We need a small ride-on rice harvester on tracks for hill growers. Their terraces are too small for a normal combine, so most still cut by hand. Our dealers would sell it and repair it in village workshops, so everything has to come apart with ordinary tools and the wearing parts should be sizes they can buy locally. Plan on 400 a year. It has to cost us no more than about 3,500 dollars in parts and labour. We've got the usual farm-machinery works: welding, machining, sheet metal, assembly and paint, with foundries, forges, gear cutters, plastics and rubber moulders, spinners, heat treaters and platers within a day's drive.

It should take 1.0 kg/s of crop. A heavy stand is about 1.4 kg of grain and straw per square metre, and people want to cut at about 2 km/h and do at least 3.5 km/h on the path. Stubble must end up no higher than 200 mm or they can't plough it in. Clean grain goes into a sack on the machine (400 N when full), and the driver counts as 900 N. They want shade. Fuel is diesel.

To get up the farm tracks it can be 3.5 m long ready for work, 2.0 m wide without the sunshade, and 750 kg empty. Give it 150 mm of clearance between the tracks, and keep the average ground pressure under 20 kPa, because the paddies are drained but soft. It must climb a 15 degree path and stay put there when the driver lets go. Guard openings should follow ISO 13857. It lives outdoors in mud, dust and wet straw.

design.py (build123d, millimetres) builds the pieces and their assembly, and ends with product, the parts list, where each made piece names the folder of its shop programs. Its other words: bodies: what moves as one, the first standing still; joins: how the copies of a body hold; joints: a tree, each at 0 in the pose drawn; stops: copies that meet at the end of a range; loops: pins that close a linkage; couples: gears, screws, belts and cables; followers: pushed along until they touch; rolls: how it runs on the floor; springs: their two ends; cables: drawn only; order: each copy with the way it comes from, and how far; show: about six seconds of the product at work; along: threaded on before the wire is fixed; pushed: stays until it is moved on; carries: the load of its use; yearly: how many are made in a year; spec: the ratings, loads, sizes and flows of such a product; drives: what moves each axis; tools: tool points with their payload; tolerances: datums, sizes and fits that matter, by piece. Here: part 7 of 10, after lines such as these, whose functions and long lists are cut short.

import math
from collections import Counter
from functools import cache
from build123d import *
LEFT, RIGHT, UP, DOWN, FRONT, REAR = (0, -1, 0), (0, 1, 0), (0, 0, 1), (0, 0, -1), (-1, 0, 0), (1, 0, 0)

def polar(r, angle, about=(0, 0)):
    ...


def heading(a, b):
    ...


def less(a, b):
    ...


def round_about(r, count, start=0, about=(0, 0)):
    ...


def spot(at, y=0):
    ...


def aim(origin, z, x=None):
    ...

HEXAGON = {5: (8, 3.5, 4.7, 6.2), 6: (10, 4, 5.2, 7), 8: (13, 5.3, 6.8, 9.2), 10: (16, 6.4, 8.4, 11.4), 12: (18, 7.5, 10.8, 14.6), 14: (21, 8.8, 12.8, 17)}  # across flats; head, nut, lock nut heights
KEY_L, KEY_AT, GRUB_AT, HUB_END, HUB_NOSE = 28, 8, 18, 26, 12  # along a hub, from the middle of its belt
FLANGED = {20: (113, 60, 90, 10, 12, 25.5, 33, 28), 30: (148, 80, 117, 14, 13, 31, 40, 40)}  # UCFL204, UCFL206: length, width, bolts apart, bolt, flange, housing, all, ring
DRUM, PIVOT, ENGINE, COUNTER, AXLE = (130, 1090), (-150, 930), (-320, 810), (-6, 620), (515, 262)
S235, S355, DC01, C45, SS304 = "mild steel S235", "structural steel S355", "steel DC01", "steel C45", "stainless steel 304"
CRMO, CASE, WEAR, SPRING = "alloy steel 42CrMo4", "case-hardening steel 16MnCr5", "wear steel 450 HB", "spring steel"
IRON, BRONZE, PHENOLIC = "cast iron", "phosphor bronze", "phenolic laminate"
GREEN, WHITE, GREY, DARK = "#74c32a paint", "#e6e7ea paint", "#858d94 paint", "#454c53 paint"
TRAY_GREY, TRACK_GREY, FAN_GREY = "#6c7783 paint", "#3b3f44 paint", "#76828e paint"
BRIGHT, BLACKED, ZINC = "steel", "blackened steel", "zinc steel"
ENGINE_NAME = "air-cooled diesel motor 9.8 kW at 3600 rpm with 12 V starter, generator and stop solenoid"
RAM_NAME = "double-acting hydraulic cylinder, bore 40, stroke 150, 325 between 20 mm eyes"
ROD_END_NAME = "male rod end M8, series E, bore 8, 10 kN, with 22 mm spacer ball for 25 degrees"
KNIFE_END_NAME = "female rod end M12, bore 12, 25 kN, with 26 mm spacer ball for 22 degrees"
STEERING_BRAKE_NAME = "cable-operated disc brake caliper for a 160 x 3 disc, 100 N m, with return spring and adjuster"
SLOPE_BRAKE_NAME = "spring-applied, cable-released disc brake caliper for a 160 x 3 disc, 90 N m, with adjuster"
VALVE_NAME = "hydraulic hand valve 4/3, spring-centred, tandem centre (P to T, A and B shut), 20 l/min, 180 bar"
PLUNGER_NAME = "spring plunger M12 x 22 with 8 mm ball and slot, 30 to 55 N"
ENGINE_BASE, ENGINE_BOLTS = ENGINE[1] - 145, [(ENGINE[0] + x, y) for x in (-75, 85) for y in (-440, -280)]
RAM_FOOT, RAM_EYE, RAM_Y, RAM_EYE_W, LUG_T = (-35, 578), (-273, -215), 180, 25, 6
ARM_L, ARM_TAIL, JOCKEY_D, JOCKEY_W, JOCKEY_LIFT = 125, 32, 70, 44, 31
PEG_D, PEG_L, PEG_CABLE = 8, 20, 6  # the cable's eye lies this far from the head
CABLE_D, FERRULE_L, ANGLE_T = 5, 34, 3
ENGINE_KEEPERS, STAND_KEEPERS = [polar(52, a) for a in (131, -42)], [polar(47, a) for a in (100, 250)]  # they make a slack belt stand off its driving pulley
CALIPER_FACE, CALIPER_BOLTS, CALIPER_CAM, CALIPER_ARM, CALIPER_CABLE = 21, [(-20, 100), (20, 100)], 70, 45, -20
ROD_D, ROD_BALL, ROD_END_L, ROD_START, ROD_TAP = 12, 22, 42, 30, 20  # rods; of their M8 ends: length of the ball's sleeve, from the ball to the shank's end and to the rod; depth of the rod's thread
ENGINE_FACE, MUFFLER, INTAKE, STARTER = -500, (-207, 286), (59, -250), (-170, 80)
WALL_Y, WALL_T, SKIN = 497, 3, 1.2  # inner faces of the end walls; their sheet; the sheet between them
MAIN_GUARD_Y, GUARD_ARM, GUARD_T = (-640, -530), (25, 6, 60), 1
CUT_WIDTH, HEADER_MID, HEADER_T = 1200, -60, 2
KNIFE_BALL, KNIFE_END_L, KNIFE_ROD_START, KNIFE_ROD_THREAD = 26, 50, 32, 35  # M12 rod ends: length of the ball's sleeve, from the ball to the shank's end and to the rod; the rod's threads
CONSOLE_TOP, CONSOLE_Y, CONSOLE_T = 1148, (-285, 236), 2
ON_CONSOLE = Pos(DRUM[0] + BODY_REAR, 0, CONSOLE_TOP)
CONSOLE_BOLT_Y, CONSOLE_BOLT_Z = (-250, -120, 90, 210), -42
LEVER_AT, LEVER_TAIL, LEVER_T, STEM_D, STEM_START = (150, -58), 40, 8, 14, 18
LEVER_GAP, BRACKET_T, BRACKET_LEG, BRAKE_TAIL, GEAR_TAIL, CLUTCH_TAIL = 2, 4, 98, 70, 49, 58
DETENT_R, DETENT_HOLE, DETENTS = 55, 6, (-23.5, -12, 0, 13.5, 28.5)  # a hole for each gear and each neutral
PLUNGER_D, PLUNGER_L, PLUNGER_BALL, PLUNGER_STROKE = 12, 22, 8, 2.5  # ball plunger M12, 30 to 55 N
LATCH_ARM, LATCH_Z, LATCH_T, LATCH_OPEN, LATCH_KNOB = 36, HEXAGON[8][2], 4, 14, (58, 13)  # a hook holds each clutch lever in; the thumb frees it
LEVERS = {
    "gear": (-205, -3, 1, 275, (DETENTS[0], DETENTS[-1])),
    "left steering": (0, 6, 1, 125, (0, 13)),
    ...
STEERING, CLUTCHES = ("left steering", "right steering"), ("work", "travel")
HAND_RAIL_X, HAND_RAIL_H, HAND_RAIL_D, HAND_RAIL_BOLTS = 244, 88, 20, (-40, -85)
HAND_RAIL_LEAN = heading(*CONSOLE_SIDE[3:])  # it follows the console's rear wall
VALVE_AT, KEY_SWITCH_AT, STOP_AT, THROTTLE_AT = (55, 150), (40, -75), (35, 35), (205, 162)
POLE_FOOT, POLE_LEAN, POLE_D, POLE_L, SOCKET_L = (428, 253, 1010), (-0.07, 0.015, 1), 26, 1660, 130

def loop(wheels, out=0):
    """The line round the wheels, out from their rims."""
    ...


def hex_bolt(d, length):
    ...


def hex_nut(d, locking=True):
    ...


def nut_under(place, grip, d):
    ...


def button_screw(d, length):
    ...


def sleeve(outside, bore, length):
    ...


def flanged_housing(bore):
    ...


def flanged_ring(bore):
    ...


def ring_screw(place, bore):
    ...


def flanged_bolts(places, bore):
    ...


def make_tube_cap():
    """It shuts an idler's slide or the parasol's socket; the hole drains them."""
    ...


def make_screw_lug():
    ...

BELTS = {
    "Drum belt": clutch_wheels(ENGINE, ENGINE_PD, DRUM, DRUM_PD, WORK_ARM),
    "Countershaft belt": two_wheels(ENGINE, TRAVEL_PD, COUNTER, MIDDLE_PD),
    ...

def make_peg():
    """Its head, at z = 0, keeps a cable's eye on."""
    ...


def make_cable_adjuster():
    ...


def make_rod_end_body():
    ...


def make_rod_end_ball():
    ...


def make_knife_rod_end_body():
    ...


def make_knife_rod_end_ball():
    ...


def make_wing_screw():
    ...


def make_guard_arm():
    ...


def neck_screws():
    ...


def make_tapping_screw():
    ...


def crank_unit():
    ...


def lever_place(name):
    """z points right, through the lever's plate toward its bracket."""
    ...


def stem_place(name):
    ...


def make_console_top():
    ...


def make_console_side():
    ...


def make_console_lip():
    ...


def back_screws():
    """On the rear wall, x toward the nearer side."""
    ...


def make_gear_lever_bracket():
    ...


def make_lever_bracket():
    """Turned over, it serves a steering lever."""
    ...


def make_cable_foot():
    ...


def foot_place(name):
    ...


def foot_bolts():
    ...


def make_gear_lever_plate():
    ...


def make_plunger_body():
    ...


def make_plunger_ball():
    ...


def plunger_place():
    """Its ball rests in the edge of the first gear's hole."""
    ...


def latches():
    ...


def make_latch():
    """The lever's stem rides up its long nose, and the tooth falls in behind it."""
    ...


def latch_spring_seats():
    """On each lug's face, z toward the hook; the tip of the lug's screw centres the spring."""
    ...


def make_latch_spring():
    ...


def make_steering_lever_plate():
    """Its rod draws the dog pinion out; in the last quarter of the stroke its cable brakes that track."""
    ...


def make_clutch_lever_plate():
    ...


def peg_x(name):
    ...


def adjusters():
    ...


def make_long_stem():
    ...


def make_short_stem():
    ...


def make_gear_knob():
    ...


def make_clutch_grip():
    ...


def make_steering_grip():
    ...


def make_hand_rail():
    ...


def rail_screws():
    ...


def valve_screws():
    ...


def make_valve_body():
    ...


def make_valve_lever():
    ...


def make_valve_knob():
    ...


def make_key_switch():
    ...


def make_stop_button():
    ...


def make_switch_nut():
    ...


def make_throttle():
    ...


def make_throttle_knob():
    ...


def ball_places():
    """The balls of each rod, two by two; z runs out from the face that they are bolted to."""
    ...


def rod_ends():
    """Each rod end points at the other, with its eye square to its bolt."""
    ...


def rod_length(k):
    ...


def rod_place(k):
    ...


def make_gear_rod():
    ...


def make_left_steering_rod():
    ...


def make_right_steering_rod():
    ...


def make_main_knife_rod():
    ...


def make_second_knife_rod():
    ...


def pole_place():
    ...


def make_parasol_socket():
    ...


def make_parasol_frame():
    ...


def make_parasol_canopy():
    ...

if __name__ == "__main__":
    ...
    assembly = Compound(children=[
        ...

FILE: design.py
        ON_CONSOLE * make_console_top(),  # Console top-1
        *[ON_CONSOLE * Pos(0, y, 0) * make_console_side() for y in (CONSOLE_Y[0], CONSOLE_Y[1] - CONSOLE_T)],  # Console side
        *[ON_CONSOLE * Pos(0, y, 0) * make_console_lip() for y in (CONSOLE_Y[0] - SKIN, CONSOLE_Y[1])],  # Console lip
        *[ON_CONSOLE * place * Pos(0, 0, GUARD_T - CONSOLE_T) * Rot(0, 0, 90) * make_guard_arm() for place in back_screws()],  # Guard arm
        *[ON_CONSOLE * place * button_screw(6, 8) for place in back_screws()],  # Cover screw with thread lock
        *[place * make_tapping_screw() for place in neck_screws()],  # Tapping screw
        lever_place("gear") * Pos(0, 0, LEVER_T + LEVER_GAP) * make_gear_lever_bracket(),  # Gear lever bracket-1
        *[lever_place(name) * Pos(0, 0, LEVER_T + LEVER_GAP + BRACKET_T) * Rot(0, 180, 0) * make_lever_bracket() for name in STEERING],  # Lever bracket
        *[lever_place(name) * Pos(0, 0, LEVER_T + LEVER_GAP) * make_lever_bracket() for name in CLUTCHES],  # Lever bracket
        pole_place() * make_parasol_socket(),  # Parasol socket-1
        pole_place() * Pos(0, 1.5, 0) * Rot(0, 90, 0) * make_tube_cap(),  # Tube cap-3
        *[ON_CONSOLE * aim((CONSOLE_T, y, CONSOLE_BOLT_Z), REAR) * hex_bolt(8, 16) for y in CONSOLE_BOLT_Y],  # M8x16 bolt with thread lock
        *[ON_CONSOLE * aim((-SKIN, y, CONSOLE_BOLT_Z), FRONT) * hex_nut(8, False) for y in CONSOLE_BOLT_Y],  # M8 weld nut
        lever_place("gear") * make_gear_lever_plate(),  # Gear lever plate-1
        *[lever_place(name) * make_steering_lever_plate() for name in STEERING],  # Steering lever plate
        *[lever_place(name) * make_clutch_lever_plate() for name in CLUTCHES],  # Clutch lever plate
        *[lever_place(name) * Pos(peg_x(name), 0, LEVER_T - PEG_L) * make_peg() for name in (*STEERING, *CLUTCHES)],  # Peg
        *[foot_place(name) * make_cable_foot() for name in (*STEERING, *CLUTCHES)],  # Cable foot
        *[place * hex_bolt(6, 20) for place in foot_bolts()],  # M6x20 bolt
        *[nut_under(place, 2 * BRACKET_T, 6) for place in foot_bolts()],  # M6 lock nut
        *[place * Pos(0, 0, -(FERRULE_L + t) / 2) * make_cable_adjuster() for place, t in adjusters()],  # Cable adjuster
        *[nut for place, t in adjusters() for nut in (place * hex_nut(8, False), place * Pos(0, 0, -t) * Rot(180, 0, 0) * hex_nut(8, False))],  # M8 jam nut
        *[stem_place(name) * make_long_stem() for name in ("gear", "travel")],  # Long stem
        *[stem_place(name) * make_short_stem() for name in ("left steering", "right steering", "work")],  # Short stem
        *[lever_place(name) * Pos(0, 0, LEVER_T + 0.1) * sleeve(30, 10.5, LEVER_GAP - 0.1) for name in LEVERS],  # Lever washer
        plunger_place() * make_plunger_body(),  # Plunger body-1
        plunger_place() * make_plunger_ball(),  # Plunger ball-1
        lever_place("gear") * Pos(0, DETENT_R, 0) * Rot(180, 0, 0) * hex_nut(12, False),  # M12 jam nut-3
        *[place * Pos(0, 0, LATCH_Z) * make_latch() for place in latches()],  # Latch
        *[place * Pos(*LATCH_KNOB, LATCH_Z + PEG_L) * Rot(180, 0, 0) * make_peg() for place in latches()],  # Peg
        *[place * hex_nut(8, False) for place in latches()],  # M8 weld nut
        *[place * Pos(0, 0, LATCH_Z + LATCH_T + 0.3) * hex_bolt(8, 30) for place in latches()],  # M8x30 bolt with thread lock
        *[nut_under(place, CONSOLE_T, 8) for place in latches()],  # M8 lock nut
        *[place * Rot(0, 0, -90) * make_screw_lug() for place in latch_spring_seats()],  # Screw lug
        *[place * make_latch_spring() for place in latch_spring_seats()],  # Latch spring
        *[place * Pos(0, 0, -LUG_T) * Rot(180, 0, 0) * button_screw(6, 8) for place in latch_spring_seats()],  # Cover screw with thread lock
        *[lever_place(name) * Rot(180, 0, 0) * hex_bolt(10, 30) for name in LEVERS],  # M10x30 bolt
        *[lever_place(name) * Pos(0, 0, LEVER_T + LEVER_GAP + BRACKET_T) * hex_nut(10) for name in LEVERS],  # M10 lock nut
        stem_place("gear") * Pos(0, 0, LEVERS["gear"][3]) * make_gear_knob(),  # Gear knob-1
        stem_place("travel") * Pos(0, 0, LEVERS["travel"][3]) * make_clutch_grip(),  # Clutch grip-1
        *[stem_place(name) * Pos(0, 0, LEVERS[name][3]) * make_steering_grip() for name in ("left steering", "right steering", "work")],  # Steering grip
        ON_CONSOLE * aim((HAND_RAIL_X, 0, 0), spot(polar(1, HAND_RAIL_LEAN - 90)), RIGHT) * make_hand_rail(),  # Hand rail-1
        *[place * button_screw(6, 30) for place in rail_screws()],  # Rail screw
        *[nut_under(place, CONSOLE_T + HAND_RAIL_D, 6) for place in rail_screws()],  # M6 lock nut
        ON_CONSOLE * Pos(*VALVE_AT, -CONSOLE_T) * make_valve_body(),  # Valve body-1
        ON_CONSOLE * Pos(*VALVE_AT, -CONSOLE_T) * make_valve_lever(),  # Valve lever-1
        *[ON_CONSOLE * Pos(*at, 0) * hex_bolt(6, 20) for at in valve_screws()],  # M6x20 bolt
        ON_CONSOLE * Pos(*KEY_SWITCH_AT, 0) * make_key_switch(),  # Key switch-1
        ON_CONSOLE * Pos(*STOP_AT, 0) * make_stop_button(),  # Stop button-1
        *[ON_CONSOLE * aim((*at, -CONSOLE_T), DOWN) * make_switch_nut() for at in (KEY_SWITCH_AT, STOP_AT)],  # Switch nut
        ON_CONSOLE * Pos(*VALVE_AT, 45 - CONSOLE_T) * make_valve_knob(),  # Valve knob-1
        ON_CONSOLE * Pos(*THROTTLE_AT, 0) * make_throttle(),  # Throttle-1
        ON_CONSOLE * Pos(*THROTTLE_AT, 0) * make_throttle_knob(),  # Throttle knob-1
        ON_CONSOLE * aim((*THROTTLE_AT, -CONSOLE_T), DOWN) * button_screw(6, 8),  # Cover screw with thread lock-31
        *[ball * make_rod_end_ball() for pair in ball_places()[:3] for ball in pair],  # Rod end ball
        *[place * make_rod_end_body() for place in rod_ends()[:6]],  # Rod end body
        *[rod_place(k) * end * hex_nut(8, False) for k in range(3) for end in (Rot(180, 0, 0), Pos(0, 0, rod_length(k)))],  # M8 jam nut
        *[ball * Pos(0, 0, ROD_BALL / 2) * hex_bolt(8, 30) for pair in ball_places()[:3] for ball in pair],  # M8x30 bolt with thread lock
        *[ball * make_knife_rod_end_ball() for pair in ball_places()[3:] for ball in pair],  # Knife rod end ball
        *[place * make_knife_rod_end_body() for place in rod_ends()[6:]],  # Knife rod end body
        *[place * Pos(0, 0, KNIFE_END_L) * hex_nut(12, False) for place in rod_ends()[6:]],  # M12 jam nut
        *[ball * Pos(0, 0, KNIFE_BALL / 2) * hex_bolt(12, 40) for pair in ball_places()[3:] for ball in pair],  # M12x40 bolt with thread lock
        crank_unit() * flanged_housing(20),  # Small bearing unit-14
        crank_unit() * flanged_ring(20),  # Small unit ring-14
        ring_screw(crank_unit(), 20),  # Ring screw-28
        *[place * hex_bolt(10, 55) for place in flanged_bolts([crank_unit()], 20)],  # M10x55 bolt
        *[nut_under(place, FLANGED[20][4] + HEADER_T + 2 * LUG_T, 10) for place in flanged_bolts([crank_unit()], 20)],  # M10 lock nut
        rod_place(0) * make_gear_rod(),  # Gear rod-1
        rod_place(1) * make_left_steering_rod(),  # Left steering rod-1
        rod_place(2) * make_right_steering_rod(),  # Right steering rod-1
        rod_place(3) * make_main_knife_rod(),  # Main knife rod-1
        rod_place(4) * make_second_knife_rod(),  # Second knife rod-1
        pole_place() * make_parasol_frame(),  # Parasol frame-1
        pole_place() * make_parasol_canopy(),  # Parasol canopy-1
        pole_place() * aim((0, POLE_D / 2 + 16, SOCKET_L - 30), RIGHT) * make_wing_screw(),  # Wing screw-6
    ])


def copies(piece, first, last):
    return [f"{piece}-{k}" for k in range(first, last + 1)]


def made(name, material, finish, **more):
    return name, {"folder": name.lower().replace(" ", "_").replace("-", "_"), "material": material, "finish": finish, **more}


def bought(name, material, finish, grams, **more):
    return {"bought": name, "material": material, "finish": finish, "grams": grams, **more}


def bought_belt(name):
    """The nearest stock size, in inches inside; its tensioner, clutch or slots take up the difference."""
    length = Wire(loop(BELTS[name])).length
    return bought(f"cogged V-belt AX{round((length - 33) / 25.4)}, 13 x 8", "rubber", "black rubber", round(0.108 * length), flexible=True)


def thread(d, pitch, start, end, male=False):
    return {"male": male, "d": d, "pitch": pitch, "from": list(start), "to": list(end)}


def joined(kind, piece, *others):
    return [[other, piece, kind] for other in others]


def put(way, travel, *names):
    return {"put": list(names), "from": list(way), "travel": travel}


def led_in(path, *names):
    """Several straight moves, listed from the piece's place outward."""
    return {"put": list(names), "path": [list(move) for move in path]}


def wound(*names):
    return {"put": list(names), "in_place": "wound"}


def hooked_on(arm, stop, name):
    way = heading(polar(ARM_TAIL, arm[1] - 90, arm[0]), stop)
    return led_in([spot(polar(-2.7, way)), spot(polar(60, way - 90))], name)


def off_rod(end):
    """The way that a rod end leaves its rod."""
    return tuple(-Plane(rod_ends()[end]).z_dir)


def group(name, steps):
    return {"group": name, "steps": steps}


CIRCLIP = bought("shaft circlip DIN 471 20 x 1.2, groove 19 x 1.3", SPRING, BLACKED, 1.308)


PIECES = dict([
    made("Roller beam", S355, DARK),
    made("Cross member", S235, DARK),
    made("Frame post", S235, DARK),
    made("Frame rail", S355, DARK),
    made("Engine bearer", S235, DARK),
    made("Deck member", S235, DARK),
    made("Thresher bearer", S235, DARK),
    made("Crush tube", S235, DARK),
    made("Rear tube", S355, DARK),
    made("Roller post", S355, DARK),
    made("Axle plate", S235, DARK),
    made("Idler post", S355, DARK),
    made("Idler guide", S355, DARK),
    made("Tension lug", S235, DARK),
    made("Idler slide", S355, DARK),
    made("Tube cap", S235, DARK),
    made("Stub axle", S355, DARK),
    made("Engine bed", S235, DARK),
    made("Ram lug", S355, DARK),
    made("Countershaft stand", S235, DARK),
    made("Pump lug", S235, DARK),
    made("Pump stand", S235, DARK),
    made("Swing bracket", S235, DARK),
    made("Front gearbox bracket", S355, DARK),
    made("Rear gearbox bracket", S355, DARK),
    made("Thresher stay", S235, DARK),
    made("Left foot plate", S235, TRAY_GREY),
    made("Right foot plate", S235, TRAY_GREY),
    made("Foot plate lip", S235, TRAY_GREY),
    made("Tray lug", S355, DARK),
    made("Limit lug", S235, DARK),
    made("Battery shelf", S235, DARK),
    made("Road wheel", IRON, TRACK_GREY),
    made("Track sprocket", S355, TRACK_GREY),
    made("Sprocket hub", S355, TRACK_GREY),
    made("Axle end washer", S235, ZINC),
    made("Battery strap", S235, ZINC),
    made("Tray rim", S235, TRAY_GREY),
    made("Tray front tube", S235, TRAY_GREY),
    made("Tray floor", S235, TRAY_GREY),
    made("Tray cheek", S355, TRAY_GREY),
    made("Tool box wall", S235, TRAY_GREY),
    made("Screw lug", S235, GREY),
    made("Tool box lid", S235, TRAY_GREY),
    made("Tray bush", C45, ZINC),
    made("Drum shaft", S355, BRIGHT),
    made("Countershaft", C45, BRIGHT),
    made("Layshaft", CRMO, BRIGHT),
    made("Steering shaft", CRMO, BRIGHT),
    made("Drive axle", CRMO, BRIGHT),
    made("Grain auger shaft", S355, BRIGHT),
    made("Elevator shaft", C45, BRIGHT),
    made("Fan shaft", C45, BRIGHT),
    made("Feeder shaft", CRMO, BRIGHT),
    made("Feeder nose shaft", C45, BRIGHT),
    made("Cross shaft", CRMO, GREY),
    made("Header auger shaft", S355, BRIGHT),
    made("Reel shaft", C45, BRIGHT),
    made("Crank shaft", C45, BRIGHT),
    made("Engine pulley", S235, BLACKED),
    made("Countershaft pulley", S235, BLACKED),
    made("Input pulley", IRON, TRACK_GREY),
    made("Drum pulley", IRON, TRACK_GREY),
    made("Fan drive pulley", IRON, TRACK_GREY),
    made("Drum end pulley", S235, BLACKED),
    made("Small pulley", S235, BLACKED),
    made("Middle pulley", IRON, TRACK_GREY),
    made("Auger pulley", IRON, TRACK_GREY),
    made("Large pulley", IRON, TRACK_GREY),
    made("Clutch arm", S355, ZINC),
    made("Peg", S235, ZINC),
    made("Cable post", S235, GREEN),
    made("Clutch post", S355, GREEN),
    made("Link pin", S355, DARK),
    made("Slope brake disc", S355, BLACKED),
    made("Axle brake hub", S355, BLACKED),
    made("Axle brake disc", S355, BLACKED),
    made("Caliper bracket", S235, DARK),
    made("Long tensioner post", S235, GREEN),
    made("Short tensioner post", S235, GREEN),
    made("Tensioner arm", S235, ZINC),
    made("Left gearbox case", IRON, TRACK_GREY),
    made("Right gearbox case", IRON, TRACK_GREY),
    made("Cluster gear", CASE, BLACKED),
    made("Second gear", CASE, BLACKED),
    made("Lay pinion", CASE, BLACKED),
    made("First gear", CASE, BLACKED),
    made("Reverse gear", CASE, BLACKED),
    made("Idle gear", CASE, BLACKED),
    made("Idle pin", CRMO, BRIGHT),
    made("Reverse idler", CASE, BLACKED),
    made("Reverse pin", CRMO, BRIGHT),
    made("Centre gear", CASE, BLACKED),
    made("Dog pinion", CASE, BLACKED),
    made("Dog spring", SPRING, BLACKED),
    made("Bull gear", CASE, BLACKED),
    made("Shift finger", WEAR, BLACKED),
    made("Shift fork shaft", CRMO, BRIGHT),
    made("Shift bush", S235, BLACKED),
    made("Steering finger", WEAR, BLACKED),
    made("Steering fork shaft", CRMO, BRIGHT),
    made("Steering bush", S235, BLACKED),
    made("Fork arm", S235, ZINC),
    made("Left wall", S235, GREEN),
    made("Wall rib", S235, GREEN),
    made("Right wall", S235, GREEN),
    made("Thresher foot", S235, GREEN),
    made("Front sheet", S235, GREEN),
    made("Rear sheet", S235, GREEN),
    made("Trough", S235, GREEN),
    made("Partition", S235, GREEN),
    made("Straw floor", S235, GREEN),
    made("Throat floor", S235, GREEN),
    made("Throat side", S235, GREEN),
    made("Pivot cheek", S355, GREEN),
    made("Pivot tube", S235, GREEN),
    made("Pivot stand", S355, DARK),
    made("Stand lug", S355, DARK),
    made("Stay lug", S235, GREEN),
    made("Chute shell", S235, GREEN),
    made("Chute end", S235, GREEN),
    made("Fan bracket", S235, GREEN),
    made("Guard arm", S235, GREEN),
    made("Concave", S235, DARK),
    made("Concave rib", S235, DARK),
    made("Rub bar", S355, DARK),
    made("Drum disc", S235, DARK),
    made("Drum bar", S355, DARK),
    made("Spike", S355, DARK),
    made("Drum cover", DC01, WHITE),
    made("Cover end", DC01, WHITE),
    made("Cover vane", S235, WHITE),
    made("Grain auger tube", S235, DARK),
    made("Grain auger disc", S235, DARK),
    made("Grain flight", DC01, DARK),
    made("Auger cap", S235, "#c9bf98 paint"),
    made("Main guard face", DC01, WHITE),
    made("Main guard rim", DC01, WHITE),
    made("Right guard face", DC01, WHITE),
    made("Right guard rim", DC01, WHITE),
    made("Feeder guard face", DC01, WHITE),
    made("Feeder guard rim", DC01, WHITE),
    made("Fan belt guard", DC01, WHITE),
    made("Gearbox belt guard", DC01, TRAY_GREY),
    made("Inner elevator side", S235, GREEN),
    made("Outer elevator side", S235, GREEN),
    made("Elevator floor", S235, GREEN),
    made("Elevator boot", S235, GREEN),
    made("Elevator back", S235, GREEN),
    made("Grain tube", S235, GREEN),
    made("Grain tube flange", S235, GREEN),
    made("Elevator brace", S235, GREEN),
    made("Brace spacer", S235, ZINC),
    made("Elevator lid", S235, GREEN),
    made("Neck strap", S235, GREEN),
    made("Boot plate", S235, GREEN),
    made("Separator body", DC01, GREEN),
    made("Separator cone", DC01, GREEN),
    made("Separator skirt", DC01, GREEN),
    made("Separator funnel", DC01, GREEN),
    made("Baffle bar", S235, GREEN),
    made("Baffle bowl", DC01, GREEN),
    made("Air regulator", S235, GREEN),
    made("Diverter spout", DC01, GREEN),
    made("Diverter rod", S355, GREEN),
    made("Bag frame", S355, GREEN),
    made("Side strap", S355, GREEN),
    made("End strap", S355, GREEN),
    made("Sack spike", S235, GREEN),
    made("Clamp lug", S235, GREEN),
    made("Clamp jaw", S235, GREEN),
    made("Bag hook", S235, GREEN),
    made("Handle stem", S355, GREEN),
    made("Fan back", S235, FAN_GREY),
    made("Fan scroll", S235, FAN_GREY),
    made("Fan grille", S235, FAN_GREY),
    made("Fan front", S235, FAN_GREY),
    made("Inlet drum", S235, FAN_GREY),
    made("Inlet end", S235, FAN_GREY),
    made("Inlet lid", S235, "#9a9a8a paint"),
    made("Hose stub", S235, FAN_GREY),
    made("Fan bearing housing", S235, FAN_GREY),
    made("Hub", S355, GREY),
    made("Impeller disc", S235, DARK),
    made("Impeller blade", S235, DARK),
    made("Impeller shroud", S235, DARK),
    made("Left header wall", S235, GREEN),
    made("Right header wall", S235, GREEN),
    made("Header pan", S235, GREEN),
    made("Top beam", S235, GREY),
    made("Side rail", S235, GREY),
    made("Side ledge", S235, GREEN),
    made("Ledge post", S235, DARK),
    made("Low tube", S235, GREEN),
    made("Feeder side", S235, GREEN),
    made("Feeder floor", S235, GREEN),
    made("Feeder roof", S235, GREEN),
    made("Pivot ring", S355, GREEN),
    made("Cross stand", S235, GREEN),
    made("Floor rib", S355, GREEN),
    made("Header ram lug", S355, GREEN),
    made("Hanger lug", S235, GREEN),
    made("Limit eye", S235, DARK),
    made("Rocker post", S355, DARK),
    made("Reel arm", S235, GREY),
    made("Arm foot", S235, GREY),
    made("Arm stay", S235, GREY),
    made("Reel plate", S235, GREY),
    made("Reel guard carrier", S235, GREY),
    made("Step axle", S355, GREY),
    made("Step pulley", S235, BLACKED),
    made("Left divider", DC01, "#a7abb0 paint"),
    made("Right divider", DC01, "#a7abb0 paint"),
    made("Divider rod", S235, "#a7abb0 paint"),
    made("Header auger tube", S235, GREEN),
    made("Header auger disc", S235, GREEN),
    made("Header flight", DC01, GREEN),
    made("Return flight", DC01, GREEN),
    made("Auger paddle", S235, GREEN),
    made("Auger plate", S235, GREEN),
    made("Trunnion", C45, BLACKED),
    made("Eccentric disc", PHENOLIC, "#30312f plastic"),
    made("Reel spider", S235, GREY),
    made("Reel tube", S235, GREY),
    made("Reel tube disc", S235, GREY),
    made("Tine bar", S235, GREY),
    made("Tine", SPRING, "#c9c6b8 paint"),
    made("Bar crank", S235, GREY),
    made("Crank pin", S355, GREY),
    made("Eccentric spider", S235, GREY),
    made("Header guard face", DC01, WHITE),
    made("Header guard rim", DC01, WHITE),
    made("Reel guard face", DC01, WHITE),
    made("Reel guard rim", DC01, WHITE),
    made("Main cutter bar", S355, GREEN),
    made("Main knife beam", S355, GREEN),
    made("Rocker gusset", S355, GREEN),
    made("Second cutter bar", S355, "#3a342e paint"),
    made("Knife beam", S355, "#3a342e paint"),
    made("Swing arm", S355, "#3a342e paint"),
    made("Knife guard", WEAR, "#2e2a26 paint"),
    made("Main knife back", S355, BLACKED),
    made("Second knife back", S355, BLACKED),
    made("Knife section", C45, BLACKED),
    made("Wear plate", WEAR, BLACKED),
    made("Clip shim", S235, BLACKED),
    made("Hold-down clip", WEAR, BLACKED),
    made("Rocker", S355, BLACKED),
    made("Rocker hub", S355, BLACKED),
    made("Knife block", BRONZE, "bronze"),
    made("Knife crank", S355, BLACKED),
    made("Swing housing", C45, BLACKED),
    made("Hanger link", S235, DARK),
    made("Limit link", S235, DARK),
    made("Ram pin", C45, ZINC),
    made("Console top", S235, GREEN),
    made("Console side", S235, GREEN),
    made("Console lip", DC01, GREEN),
    made("Gear lever bracket", S235, GREEN),
    made("Lever bracket", S235, GREEN),
    made("Parasol socket", S235, GREEN),
    made("Gear lever plate", S235, ZINC),
    made("Steering lever plate", S235, ZINC),
    made("Clutch lever plate", S235, ZINC),
    made("Cable foot", S235, ZINC),
    made("Latch", S355, ZINC),
    made("Latch spring", SPRING, BLACKED),
    made("Long stem", S355, ZINC),
    made("Short stem", S355, ZINC),
    made("Hand rail", SS304, BRIGHT),
    made("Gear rod", S355, ZINC),
    made("Left steering rod", S355, ZINC),
    made("Right steering rod", S355, ZINC),
    made("Main knife rod", S355, ZINC),
    made("Second knife rod", S355, ZINC),
]) | {
    "M8 lock nut": {"bought": "ISO7040 M8"},
    "M12x40 bolt with thread lock": {"bought": "ISO4017 M12x40"},
    "M12 lock nut": {"bought": "ISO7040 M12"},
    "Track tension screw": {"bought": "ISO4017 M12x90"},
    "M12 jam nut": {"bought": "ISO4032 M12"},
    "Axle seal": bought("double-lip radial seal 30 x 47 x 7", "rubber NBR", "black rubber", 14),
    "Inboard bearing outer ring": {"bought": "BEARING 6005"},
    "Inboard bearing inner ring": {"bought": "BEARING 6005"},
    "Circlip": CIRCLIP,
    "Hub cap": bought("end cap 47 x 7, rubber-covered steel", "steel", "#6d7075 paint", 25),
    "Track": bought("rubber track 350 x 72 x 42 with steel cores", "rubber", "#2b2b2d rubber", 33000, flexible=True),
    "Battery": bought("lead-acid starter battery 12 V 36 Ah", "PP", "black plastic", 9800),
    "Plus terminal": bought("battery terminal clamp with cover and 20 A blade fuse", "brass", "red plastic", 90),
    "Minus terminal": bought("battery terminal clamp with cover", "brass", "black plastic", 60),
    "Battery pad": bought("self-adhesive rubber pad 110 x 30 x 5", "rubber", "black rubber", 20),
    "Cover screw with thread lock": {"bought": "ISO7380 M6x8"},
    "Engine block": bought(ENGINE_NAME, "cast aluminium", "#b9babb paint", 37000, threads=[*[thread(8, 1.25, spot(at, ENGINE_FACE), spot(at, ENGINE_FACE + 12)) for at in ENGINE_KEEPERS], *[thread(10, 1.5, (x - ENGINE[0], y, ENGINE_BASE - ENGINE[1]), (x - ENGINE[0], y, ENGINE_BASE - ENGINE[1] + 22)) for x, y in ENGINE_BOLTS]]),
    "Engine covers": bought(ENGINE_NAME, "pressed steel", "#1d1e20 paint", 15000),
    "Engine shaft": bought(ENGINE_NAME, "forged steel", BRIGHT, 520),
    "M10x25 bolt with thread lock": {"bought": "ISO4017 M10x25"},
    "Belt keeper bolt with thread lock": {"bought": "ISO4017 M8x100"},
    "Chain sprocket": bought("sprocket 10B-1, 21 teeth, bore 20 with keyway", "steel C45", BLACKED, 900, threads=[thread(6, 1, (13, 0, GRUB_AT), (22, 0, GRUB_AT))]),
    "Boot sprocket": bought("sprocket 10B-1, 29 teeth, bore 20 with keyway", "steel C45", BLACKED, 1450, threads=[thread(6, 1, (13, 0, GRUB_AT), (22, 0, GRUB_AT))]),
    "Key 6": bought("parallel key DIN6885 A 6 x 6 x 28", "steel", BRIGHT, 7),
    "Key 8": bought("parallel key DIN6885 A 8 x 7 x 28", "steel", BRIGHT, 11),
    "Axle key": bought("parallel key DIN6885 A 8 x 7 x 56", "steel", BRIGHT, 24),
    "Set screw": {"bought": "ISO4026 M6x10"},
    "Drum belt": bought_belt("Drum belt"),
    "Countershaft belt": bought_belt("Countershaft belt"),
    "Gearbox belt": bought_belt("Gearbox belt"),
    "Fan belt": bought_belt("Fan belt"),
    "Feeder belt": bought_belt("Feeder belt"),
    "Grain auger belt": bought_belt("Grain auger belt"),
    "Header belt": bought_belt("Header belt"),
    "Second knife belt": bought_belt("Second knife belt"),
    "Header auger belt": bought_belt("Header auger belt"),
    "Step belt": bought_belt("Step belt"),
    "Reel belt": bought_belt("Reel belt"),
    "Pump body": bought("gear pump 2.5 cm3 with 1 l tank and 120 bar relief valve, hollow shaft 20", "cast aluminium", "aluminium", 2600, threads=[*[thread(8, 1.25, (*at, 0), (*at, 14)) for at in round_about(40, 2)]]),
    "Pump rotor": bought("gear pump 2.5 cm3 with 1 l tank and 120 bar relief valve, hollow shaft 20", "steel", BRIGHT, 110),
    "M8x20 bolt with thread lock": {"bought": "ISO4017 M8x20"},
    "Jockey pulley": bought("flat idler pulley 70 x 44 with sealed ball bearings, bore 12", "steel", ZINC, 620),
    "Jockey sleeve": bought("flat idler pulley 70 x 44 with sealed ball bearings, bore 12", "steel", BRIGHT, 90),
    "Jockey bolt": {"bought": "ISO4017 M12x70"},
    "Clutch spring": bought("extension spring 2.8 x 16 x 54, 25 N/mm, 100 N initial tension", SPRING, ZINC, 26),
    "Slope caliper": bought(SLOPE_BRAKE_NAME, "cast aluminium", "black paint", 520, threads=[*[thread(8, 1.25, (*at, CALIPER_FACE), (*at, CALIPER_FACE - 17)) for at in CALIPER_BOLTS]]),
    "Slope caliper lever": bought(SLOPE_BRAKE_NAME, "steel", ZINC, 60),
    "Axle caliper": bought(STEERING_BRAKE_NAME, "cast aluminium", "black paint", 420, threads=[*[thread(8, 1.25, (*at, CALIPER_FACE), (*at, CALIPER_FACE - 17)) for at in CALIPER_BOLTS]]),
    "Axle caliper lever": bought(STEERING_BRAKE_NAME, "steel", ZINC, 60),
    "Tensioner pulley": bought("flat idler pulley 50 x 30 with sealed ball bearings, bore 10", "steel", ZINC, 210),

    "Tensioner sleeve": bought("flat idler pulley 50 x 30 with sealed ball bearings, bore 10", "steel", BRIGHT, 45),
    "M10x55 bolt": {"bought": "ISO4017 M10x55"},
    "M10 lock nut": {"bought": "ISO7040 M10"},
    "Case bolt": {"bought": "ISO4017 M8x35"},
    "Dowel sleeve": bought("dowel sleeve 12 x 9 x 12", "steel", BRIGHT, 4.7),
    "Filler plug": bought("oil filler plug M16 x 1.5 with breather", "steel", ZINC, 40, threads=[thread(16, 1.5, (0, 0, 0), (0, 0, -9), True)]),
    "Drain plug": bought("taper screw plug DIN906 M16 x 1.5", "steel", ZINC, 11, threads=[thread(16, 1.5, (0, 0, 0), (0, 0, -10), True)]),
    "Axle bearing outer ring": bought("ball bearing 6006-2RS, 30 x 55 x 13", "steel", BRIGHT, 80),
    "Axle bearing inner ring": bought("ball bearing 6006-2RS, 30 x 55 x 13", "steel", BRIGHT, 40),
    "Shaft seal": bought("radial oil seal 20 x 35 x 7", "rubber NBR", "black rubber", 9),
    "Shaft cap": bought("end cap 35 x 7, rubber-covered steel", "steel", "#6d7075 paint", 14),
    "Gear key": bought("parallel key DIN6885 A 6 x 6 x 140", "steel", BRIGHT, 39),
    "Layshaft shim": bought("shim ring DIN988 20 x 28 x 1", "steel", BRIGHT, 2.4),
    "Bronze bush": bought("sintered bronze bush 20 x 26 x 20", "sintered bronze", "bronze", 30),
    "Cross pin": bought("hardened dowel pin 4 m6 x 32, steel, ISO 8734", "hardened steel, 60 HRC", "ground steel", 3.16),
    "M8 weld nut": bought("hexagon weld nut DIN929 M8", "steel", BRIGHT, 5, threads=[thread(8, 1.25, (0, 0, 0), (0, 0, HEXAGON[8][2]))]),
    "Foot bolt": {"bought": "ISO4017 M10x70"},
    "Wing screw": bought("wing screw DIN316 M8 x 16", "steel", ZINC, 20, threads=[thread(8, 1.25, (0, 0, 0), (0, 0, -16), True)]),
    "Shaft bearing outer ring": {"bought": "BEARING 6204"},
    "Shaft bearing inner ring": {"bought": "BEARING 6204"},
    "M6 lock nut": {"bought": "ISO7040 M6"},
    "Tapping screw": {"bought": "TAPPING 4.8x13"},
    "Weld stud": bought("weld stud M8 x 16, ISO 13918 PT, steel 4.8, copper plated", S235, "copper plated steel", 5.27, threads=[thread(8, 1.25, (0, 0, 2), (0, 0, 16), True)]),
    "Elevator chain": bought("roller chain 10B-1 with 14 rubber scrapers 96 x 40", "steel", BLACKED, 2900),
    "Baffle rod": {"bought": "ROD M8x270"},
    "M8 jam nut": {"bought": "ISO4032 M8"},
    "Diverter collar": bought("shaft collar DIN705 A 10 x 20 x 10", "steel", ZINC, 17, threads=[thread(6, 1, (5, 0, 5), (10, 0, 5))]),
    "Ring screw": {"bought": "ISO4026 M6x5"},
    "Diverter washer": bought("friction washer 10 x 20 x 3", "rubber NBR", "black rubber", 1),
    "Small grip": bought("push-on grip 26 x 70 for a 10 mm stem", "rubber", "black rubber", 32),
    "Hose": bought("polyurethane suction hose 125 with a wound rib", "TPU", "#e2e2de plastic", 1900),
    "Hose clamp": bought("worm-drive hose clamp 120 to 140, 14 wide", "stainless steel 304", BRIGHT, 55),
    "Feeder chain": bought("twin roller chain 10B-1, 150 apart, with 8 steel slats 262 x 27", "steel", BLACKED, 4200),
    "M8x16 bolt with thread lock": {"bought": "ISO4017 M8x16"},
    "Small bearing unit": bought("two-bolt flange ball bearing, bore 20, bolt centres 90", IRON, TRACK_GREY, 390),
    "Small unit ring": bought("two-bolt flange ball bearing, bore 20, bolt centres 90", "steel", BRIGHT, 72, threads=[thread(6, 1, (10, 0, 29), (14, 0, 29))]),
    "M10x30 bolt": {"bought": "ISO4017 M10x30"},
    "Large bearing unit": bought("two-bolt flange ball bearing, bore 30, bolt centres 117", IRON, TRACK_GREY, 760),
    "Large unit ring": bought("two-bolt flange ball bearing, bore 30, bolt centres 117", "steel", BRIGHT, 160, threads=[thread(6, 1, (15, 0, 36), (20, 0, 36))]),
    "Large unit bolt": {"bought": "ISO4017 M14x40"},
    "Large unit nut": {"bought": "ISO7040 M14"},
    "Bar bush": bought("flanged nylon bush 20 x 26 x 20", "PA6", "#e8e4da plastic", 7),
    "Tine nut": {"bought": "ISO7040 M5"},
    "Bar collar": bought("shaft collar DIN705 A 20 x 32 x 14", "steel", ZINC, 52, threads=[thread(6, 1, (10, 0, 7), (16, 0, 7))]),
    "Crank clip": {"bought": "DIN6799 9"},
    "Lock washer": bought("serrated lock washer DIN6798 A M6", "steel", BRIGHT, 0.4),
    "M6x12 bolt with thread lock": {"bought": "ISO4017 M6x12"},
    "Section screw with thread lock": {"bought": "ISO7380 M5x8"},
    "M6x20 bolt": {"bought": "ISO4017 M6x20"},
    "Rocker pin": bought("hardened dowel pin 12 m6 x 24, steel, ISO 8734", "hardened steel, 60 HRC", "ground steel", 21.3),
    "Ram barrel": bought(RAM_NAME, "steel", "grey paint", 2309),
    "Ram rod": bought(RAM_NAME, "steel", "chrome", 1469),
    "Cable adjuster": bought("Bowden cable adjuster M8 x 34 for a 5 mm sheath", "steel", ZINC, 9, threads=[thread(8, 1.25, (0, 0, 0), (0, 0, FERRULE_L), True)]),
    "Lever washer": bought("large nylon washer 10.5 x 30 x 2", "PA6", "#e8e4da plastic", 1.4),
    "Plunger body": bought(PLUNGER_NAME, "steel", BLACKED, 11, threads=[thread(12, 1.75, (0, 0, 0), (0, 0, -PLUNGER_L), True)]),
    "Plunger ball": bought(PLUNGER_NAME, "hardened steel", BRIGHT, 2),
    "Gear knob": bought("gear knob 55 x 105 for a 14 mm stem", "rubber", "black rubber", 130),
    "Clutch grip": bought("lever grip 62 x 160 for a 14 mm stem", "rubber", "black rubber", 330),
    "Steering grip": bought("lever grip 40 x 80 for a 14 mm stem", "rubber", "black rubber", 80),
    "Rail screw": {"bought": "ISO7380 M6x30"},
    "Valve body": bought(VALVE_NAME, "cast iron", "black paint", 1900, threads=[*[thread(6, 1, (*less(at, VALVE_AT), 0), (*less(at, VALVE_AT), -24)) for at in valve_screws()]]),
    "Valve lever": bought(VALVE_NAME, "steel", ZINC, 45),
    "Key switch": bought("ignition key switch 22 mm, 12 V 30 A", "zinc", "chrome", 70, threads=[thread(22, 1, (0, 0, 0), (0, 0, -12), True)]),
    "Stop button": bought("emergency stop button 22 mm, 12 V 10 A, normally closed", "PA6", "red plastic", 40, threads=[thread(22, 1, (0, 0, 0), (0, 0, -12), True)]),
    "Switch nut": bought("panel nut M22 x 1", "brass", BRIGHT, 8, threads=[thread(22, 1, (0, 0, 0), (0, 0, 4))]),
    "Valve knob": bought("bellows knob 34 x 52 for a 10 mm stem", "rubber", "black rubber", 35),
    "Throttle": bought("hand throttle with friction lever and cable", "steel", ZINC, 140, threads=[thread(6, 1, (0, 0, 0), (0, 0, 10))]),
    "Throttle knob": bought("hand throttle with friction lever and cable", "PA6", "#8c2f22 plastic", 16),
    "Rod end ball": bought(ROD_END_NAME, "bearing steel", "chrome", 12),
    "Rod end body": bought(ROD_END_NAME, "steel", ZINC, 22, threads=[thread(8, 1.25, (0, 0, 18), (0, 0, ROD_END_L), True)]),
    "Knife rod end ball": bought(KNIFE_END_NAME, "bearing steel", "chrome", 45),
    "Knife rod end body": bought(KNIFE_END_NAME, "steel", ZINC, 100, threads=[thread(12, 1.75, (0, 0, KNIFE_ROD_START - 4), (0, 0, KNIFE_END_L))]),
    "M8x30 bolt with thread lock": {"bought": "ISO4017 M8x30"},
    "Parasol frame": bought("parasol 1.8 m with 8 ribs and a 26 mm pole", "steel", "white paint", 1700),
    "Parasol canopy": bought("parasol 1.8 m with 8 ribs and a 26 mm pole", "fabric", "#7fd06e fabric", 700),
}

BODIES = {
    "frame": ["Roller beam-1"],
    "left idler": ["Road wheel-1", "Inboard bearing outer ring-1", "Shaft bearing outer ring-1", "Axle seal-1", "Hub cap-1"],
    "left wheel 1": ["Road wheel-2", "Inboard bearing outer ring-2", "Shaft bearing outer ring-2", "Axle seal-2", "Hub cap-2"],
    "left wheel 2": ["Road wheel-3", "Inboard bearing outer ring-3", "Shaft bearing outer ring-3", "Axle seal-3", "Hub cap-3"],
    "left wheel 3": ["Road wheel-4", "Inboard bearing outer ring-4", "Shaft bearing outer ring-4", "Axle seal-4", "Hub cap-4"],
    "left wheel 4": ["Road wheel-5", "Inboard bearing outer ring-5", "Shaft bearing outer ring-5", "Axle seal-5", "Hub cap-5"],
    "left top roller": ["Road wheel-6", "Inboard bearing outer ring-6", "Shaft bearing outer ring-6", "Axle seal-6", "Hub cap-6"],
    "right idler": ["Road wheel-7", "Inboard bearing outer ring-7", "Shaft bearing outer ring-7", "Axle seal-7", "Hub cap-7"],
    "right wheel 1": ["Road wheel-8", "Inboard bearing outer ring-8", "Shaft bearing outer ring-8", "Axle seal-8", "Hub cap-8"],
    "right wheel 2": ["Road wheel-9", "Inboard bearing outer ring-9", "Shaft bearing outer ring-9", "Axle seal-9", "Hub cap-9"],
    "right wheel 3": ["Road wheel-10", "Inboard bearing outer ring-10", "Shaft bearing outer ring-10", "Axle seal-10", "Hub cap-10"],
    "right wheel 4": ["Road wheel-11", "Inboard bearing outer ring-11", "Shaft bearing outer ring-11", "Axle seal-11", "Hub cap-11"],
    "right top roller": ["Road wheel-12", "Inboard bearing outer ring-12", "Shaft bearing outer ring-12", "Axle seal-12", "Hub cap-12"],
    "left axle": ["Track sprocket-1", "Sprocket hub-1", "Drive axle-1", "Key 8-5", "Axle key-1", "Axle key-3", "Set screw-32", "Set screw-34", "Set screw-36", "Axle brake hub-1", "Axle brake disc-1", "Axle bearing inner ring-1", "Bull gear-1", "Large unit ring-1", "Ring screw-16", "Axle end washer-1", "M10x25 bolt with thread lock-1"],
    "right axle": ["Track sprocket-2", "Sprocket hub-2", "Drive axle-2", "Key 8-6", "Axle key-2", "Axle key-4", "Set screw-33", "Set screw-35", "Set screw-37", "Axle brake hub-2", "Axle brake disc-2", "Axle bearing inner ring-2", "Bull gear-2", "Large unit ring-2", "Ring screw-17", "Axle end washer-2", "M10x25 bolt with thread lock-2"],
    "tray": ["Tray rim-1", "Tray front tube-1", "Tray floor-1", *copies("Tray cheek", 1, 2), "Tool box wall-1", "Screw lug-1", "Tool box lid-1", "Cover screw with thread lock-1"],
    "engine": ["Engine shaft-1", "Engine pulley-1", "Key 8-7", "Set screw-27"],
    "drum": ["Drum shaft-1", "Drum pulley-1", "Fan drive pulley-1", *copies("Drum end pulley", 1, 2), *copies("Key 8", 1, 4), *copies("Set screw", 28, 31), *copies("Drum disc", 1, 3), *copies("Drum bar", 1, 4), *copies("Spike", 1, 40), *copies("Large unit ring", 3, 4), *copies("Ring screw", 18, 19)],
    "countershaft": ["Countershaft-1", "Countershaft pulley-1", "Middle pulley-1", *copies("Key 6", 1, 2), "Key 6-27", *copies("Set screw", 1, 2), "Pump rotor-1", *copies("Small unit ring", 1, 2), *copies("Ring screw", 3, 4)],
    "input shaft": ["Layshaft-2", "Input pulley-1", "Key 6-3", "Set screw-3", *copies("Shaft bearing inner ring", 13, 14), "Gear key-1"],
    "layshaft": ["Layshaft-1", "Key 6-4", "Set screw-4", "Hub-1", "Slope brake disc-1", *copies("Shaft bearing inner ring", 15, 16), "Gear key-2", "Second gear-1", "Lay pinion-1", "First gear-1", "Reverse gear-1", *copies("Layshaft shim", 1, 2)],
    "steering shaft": ["Steering shaft-1", *copies("Axle bearing inner ring", 3, 4), "Centre gear-1", *copies("Dog spring", 1, 2)],
    "grain auger": ["Grain auger shaft-1", "Auger pulley-1", "Boot sprocket-1", *copies("Key 6", 5, 6), *copies("Set screw", 5, 6), "Grain auger tube-1", *copies("Grain auger disc", 1, 2), "Grain flight-1", "Shaft bearing inner ring-17", "Small unit ring-3", "Ring screw-5"],
    "elevator head": ["Elevator shaft-1", "Chain sprocket-3", "Key 6-7", "Set screw-7", *copies("Small unit ring", 4, 5), *copies("Ring screw", 6, 7)],
    "fan": ["Fan shaft-1", "Small pulley-1", *copies("Key 6", 8, 9), *copies("Set screw", 8, 9), *copies("Shaft bearing inner ring", 18, 19), "Hub-2", "Impeller disc-1", *copies("Impeller blade", 1, 6), "Impeller shroud-1"],
    "feeder shaft": ["Feeder shaft-1", *copies("Middle pulley", 2, 3), "Large pulley-1", "Chain sprocket-1", *copies("Key 6", 10, 13), *copies("Set screw", 10, 13), *copies("Shaft bearing inner ring", 22, 23), "Chain sprocket-4", "Key 6-25", "Set screw-25"],
    "feeder nose": ["Feeder nose shaft-1", "Chain sprocket-2", "Key 6-14", "Set screw-14", *copies("Small unit ring", 6, 7), *copies("Ring screw", 8, 9), "Chain sprocket-5", "Key 6-26", "Set screw-26"],
    "cross shaft": ["Cross shaft-1", "Small pulley-2", "Middle pulley-4", *copies("Key 6", 15, 17), *copies("Set screw", 15, 17), *copies("Small unit ring", 8, 9), "Small unit ring-14", *copies("Ring screw", 10, 11), "Ring screw-28", "Knife crank-1", "Knife rod end ball-2", "M12x40 bolt with thread lock-11"],
    "header auger": ["Header auger shaft-1", "Small pulley-3", "Auger pulley-2", *copies("Key 6", 18, 19), *copies("Set screw", 18, 19), "Header auger tube-1", *copies("Header auger disc", 1, 2), "Header flight-1", "Return flight-1", *copies("Auger paddle", 1, 2), *copies("Small unit ring", 10, 11), *copies("Ring screw", 12, 13)],
    "reel": ["Reel shaft-1", "Large pulley-2", *copies("Key 6", 20, 22), *copies("Set screw", 20, 22), *copies("Small unit ring", 12, 13), *copies("Ring screw", 14, 15), *copies("Hub", 3, 4), *copies("Reel spider", 1, 2), "Reel tube-1", *copies("Reel tube disc", 1, 2), *copies("Bar bush", 1, 8)],
    "second crank": ["Crank shaft-1", "Middle pulley-5", *copies("Key 6", 23, 24), *copies("Set screw", 23, 24), "Knife crank-2", *copies("Shaft bearing inner ring", 24, 25), "Knife rod end ball-4", "M12x40 bolt with thread lock-13"],
    "header": ["Header belt-1", "Header auger belt-1", "Step belt-1", "Reel belt-1", "Long tensioner post-3", *copies("Short tensioner post", 2, 3), "Tensioner arm-3", *copies("Tensioner arm", 5, 6), "Tensioner sleeve-3", *copies("Tensioner sleeve", 5, 6), "M10x55 bolt-3", *copies("M10x55 bolt", 5, 6), *copies("M10x55 bolt", 9, 12), "M10 lock nut-3", *copies("M10 lock nut", 5, 6), *copies("M10 lock nut", 25, 40), *copies("M10 lock nut", 46, 47), "M10x25 bolt with thread lock-9", *copies("M10x25 bolt with thread lock", 11, 12), "Left header wall-1", "Right header wall-1", "Header pan-1", "Top beam-1", *copies("Side rail", 1, 2), "Side ledge-1", "Ledge post-1", "Low tube-1", *copies("Feeder side", 1, 2), "Feeder floor-1", "Feeder roof-1", *copies("Pivot ring", 1, 2), *copies("Cross stand", 1, 4), *copies("Floor rib", 1, 2), *copies("Header ram lug", 1, 2), "Hanger lug-1", "Limit eye-1", "Link pin-3", "Link pin-5", "Rocker post-1", "Circlip-19", "Circlip-21", "Circlip-23", "Circlip-25", "Circlip-27", *copies("Reel arm", 1, 2), *copies("Arm foot", 1, 2), *copies("Arm stay", 1, 2), *copies("Reel plate", 1, 2), "Reel guard carrier-1", *copies("Guard arm", 11, 16), "Step axle-1", *copies("Shaft bearing inner ring", 20, 21), "Left divider-1", "Right divider-1", *copies("M8x16 bolt with thread lock", 3, 6), *copies("M8 lock nut", 20, 26), "Auger plate-1", *copies("Weld stud", 4, 6), "Feeder chain-1", *copies("Small bearing unit", 6, 14), *copies("M10x30 bolt", 13, 26), "Eccentric disc-1", "Header guard face-1", "Header guard rim-1", "Reel guard face-1", "Reel guard rim-1", *copies("Cover screw with thread lock", 19, 24), "Main cutter bar-1", *copies("Knife guard", 1, 4), *copies("Lock washer", 1, 8), *copies("Lock washer", 17, 21), *copies("M6x12 bolt with thread lock", 3, 10), *copies("Wear plate", 1, 5), *copies("Clip shim", 1, 5), *copies("Hold-down clip", 1, 5), *copies("M6x20 bolt", 8, 12), "Ram pin-2", "Main knife beam-1", "Rocker gusset-1", *copies("Divider rod", 1, 2), *copies("Screw lug", 12, 13), *copies("M6x12 bolt with thread lock", 1, 2)],
    "work clutch": ["Clutch arm-1", "Peg-1", "Jockey sleeve-1", "Jockey bolt-1", "M12 lock nut-3", "Clutch spring-1"],
    "travel clutch": ["Clutch arm-2", "Peg-2", "Jockey sleeve-2", "Jockey bolt-2", "M12 lock nut-4", "Clutch spring-2"],
    "work jockey": ["Jockey pulley-1"],
    "travel jockey": ["Jockey pulley-2"],
    "slope brake": ["Slope caliper lever-1"],
    "left brake": ["Axle caliper lever-1"],
    "right brake": ["Axle caliper lever-2"],
    "feeder belt tensioner": ["Tensioner pulley-1"],
    "second knife belt tensioner": ["Tensioner pulley-2"],
    "step belt tensioner": ["Tensioner pulley-3"],
    "grain auger belt tensioner": ["Tensioner pulley-4"],
    "header belt tensioner": ["Tensioner pulley-5"],
    "header auger belt tensioner": ["Tensioner pulley-6"],
    "cluster": ["Cluster gear-1"],
    "idle gear": ["Idle gear-1", "Bronze bush-1"],
    "reverse idler": ["Reverse idler-1", "Bronze bush-2"],
    "left pinion": ["Dog pinion-1"],
    "right pinion": ["Dog pinion-2"],
    "shift fork": ["Shift finger-1", "Shift fork shaft-1", "Fork arm-1", "Cross pin-1", "Cross pin-4", "Rod end ball-2", "M8x30 bolt with thread lock-9"],
    "left fork": ["Steering finger-1", "Steering fork shaft-1", "Fork arm-2", "Cross pin-2", "Cross pin-5", "Rod end ball-4", "M8x30 bolt with thread lock-11"],
    "right fork": ["Steering finger-2", "Steering fork shaft-2", "Fork arm-3", "Cross pin-3", "Cross pin-6", "Rod end ball-6", "M8x30 bolt with thread lock-13"],
    "diverter": ["Diverter spout-1", *copies("Diverter collar", 1, 2), *copies("Ring screw", 1, 2), *copies("Diverter washer", 1, 2), "Diverter rod-1", "Small grip-1"],
    "left bag clamp": ["Bag hook-1", "Clamp jaw-1", "Handle stem-1", "Small grip-2"],
    "right bag clamp": ["Bag hook-2", "Clamp jaw-2", "Handle stem-2", "Small grip-3"],
    "swing": ["Link pin-4", "Rocker post-2", "Circlip-20", "Circlip-24", "Second cutter bar-1", "Knife beam-1", *copies("Swing arm", 1, 2), *copies("Knife guard", 5, 8), *copies("Lock washer", 9, 16), *copies("Lock washer", 22, 26), *copies("M6x12 bolt with thread lock", 11, 18), *copies("Wear plate", 6, 10), *copies("Clip shim", 6, 10), *copies("Hold-down clip", 6, 10), *copies("M6x20 bolt", 13, 17), "Swing housing-1", *copies("Shaft bearing outer ring", 24, 25), *copies("M8x16 bolt with thread lock", 13, 15)],
    "step pulley": ["Step pulley-1", *copies("Shaft bearing outer ring", 20, 21)],
    "bar 1": ["Tine bar-1", *copies("Tine", 1, 12), "Bar crank-1", "Crank pin-1", "Cross pin-7", "Crank clip-1", *copies("Tine nut", 1, 12), *copies("Bar collar", 1, 2), *copies("Ring screw", 20, 21)],
    "bar 2": ["Tine bar-2", *copies("Tine", 13, 24), "Bar crank-2", "Crank pin-2", "Cross pin-8", "Crank clip-2", *copies("Tine nut", 13, 24), *copies("Bar collar", 3, 4), *copies("Ring screw", 22, 23)],
    "bar 3": ["Tine bar-3", *copies("Tine", 25, 36), "Bar crank-3", "Crank pin-3", "Cross pin-9", "Crank clip-3", *copies("Tine nut", 25, 36), *copies("Bar collar", 5, 6), *copies("Ring screw", 24, 25)],
    "bar 4": ["Tine bar-4", *copies("Tine", 37, 48), "Bar crank-4", "Crank pin-4", "Cross pin-10", "Crank clip-4", *copies("Tine nut", 37, 48), *copies("Bar collar", 7, 8), *copies("Ring screw", 26, 27)],
    "eccentric": ["Eccentric spider-1"],
    "main knife": ["Main knife back-1", *copies("Knife section", 1, 15), *copies("Section screw with thread lock", 1, 30)],
    "second knife": ["Second knife back-1", *copies("Knife section", 16, 30), *copies("Section screw with thread lock", 31, 60)],
    "main rocker": ["Rocker-1", "Rocker hub-1", "Bronze bush-3", "Rocker pin-1", "Knife rod end ball-1", "M12x40 bolt with thread lock-10"],
    "second rocker": ["Rocker-2", "Rocker hub-2", "Bronze bush-4", "Rocker pin-2", "Knife rod end ball-3", "M12x40 bolt with thread lock-12"],
    "main knife block": ["Knife block-1"],
    "second knife block": ["Knife block-2"],
    "hanger": ["Hanger link-1"],
    "limit link": ["Limit link-1"],
    "ram barrel": ["Ram barrel-1"],
    "ram rod": ["Ram rod-1"],
    "gear lever": ["Gear lever plate-1", "Long stem-1", "Gear knob-1", "Rod end ball-1", "M8x30 bolt with thread lock-8", "Plunger body-1", "M12 jam nut-3"],
    "detent": ["Plunger ball-1"],
    "left steering lever": ["Steering lever plate-1", "Peg-3", "Short stem-1", "Steering grip-1", "Rod end ball-3", "M8x30 bolt with thread lock-10"],
    "right steering lever": ["Steering lever plate-2", "Peg-4", "Short stem-2", "Steering grip-2", "Rod end ball-5", "M8x30 bolt with thread lock-12"],
    "work lever": ["Clutch lever plate-1", "Peg-5", "Short stem-3", "Steering grip-3"],
    "travel lever": ["Clutch lever plate-2", "Peg-6", "Long stem-2", "Clutch grip-1"],
    "valve lever": ["Valve lever-1", "Valve knob-1"],
    "work latch": ["Latch-1", "Peg-7"],
    "travel latch": ["Latch-2", "Peg-8"],
    "throttle": ["Throttle knob-1"],
    "gear rod": [*copies("Rod end body", 1, 2), *copies("M8 jam nut", 21, 22), "Gear rod-1"],
    "left steering rod": [*copies("Rod end body", 3, 4), *copies("M8 jam nut", 23, 24), "Left steering rod-1"],
    "right steering rod": [*copies("Rod end body", 5, 6), *copies("M8 jam nut", 25, 26), "Right steering rod-1"],
    "main knife rod": [*copies("Knife rod end body", 1, 2), *copies("M12 jam nut", 4, 5), "Main knife rod-1"],
    "second knife rod": [*copies("Knife rod end body", 3, 4), *copies("M12 jam nut", 6, 7), "Second knife rod-1"],
}
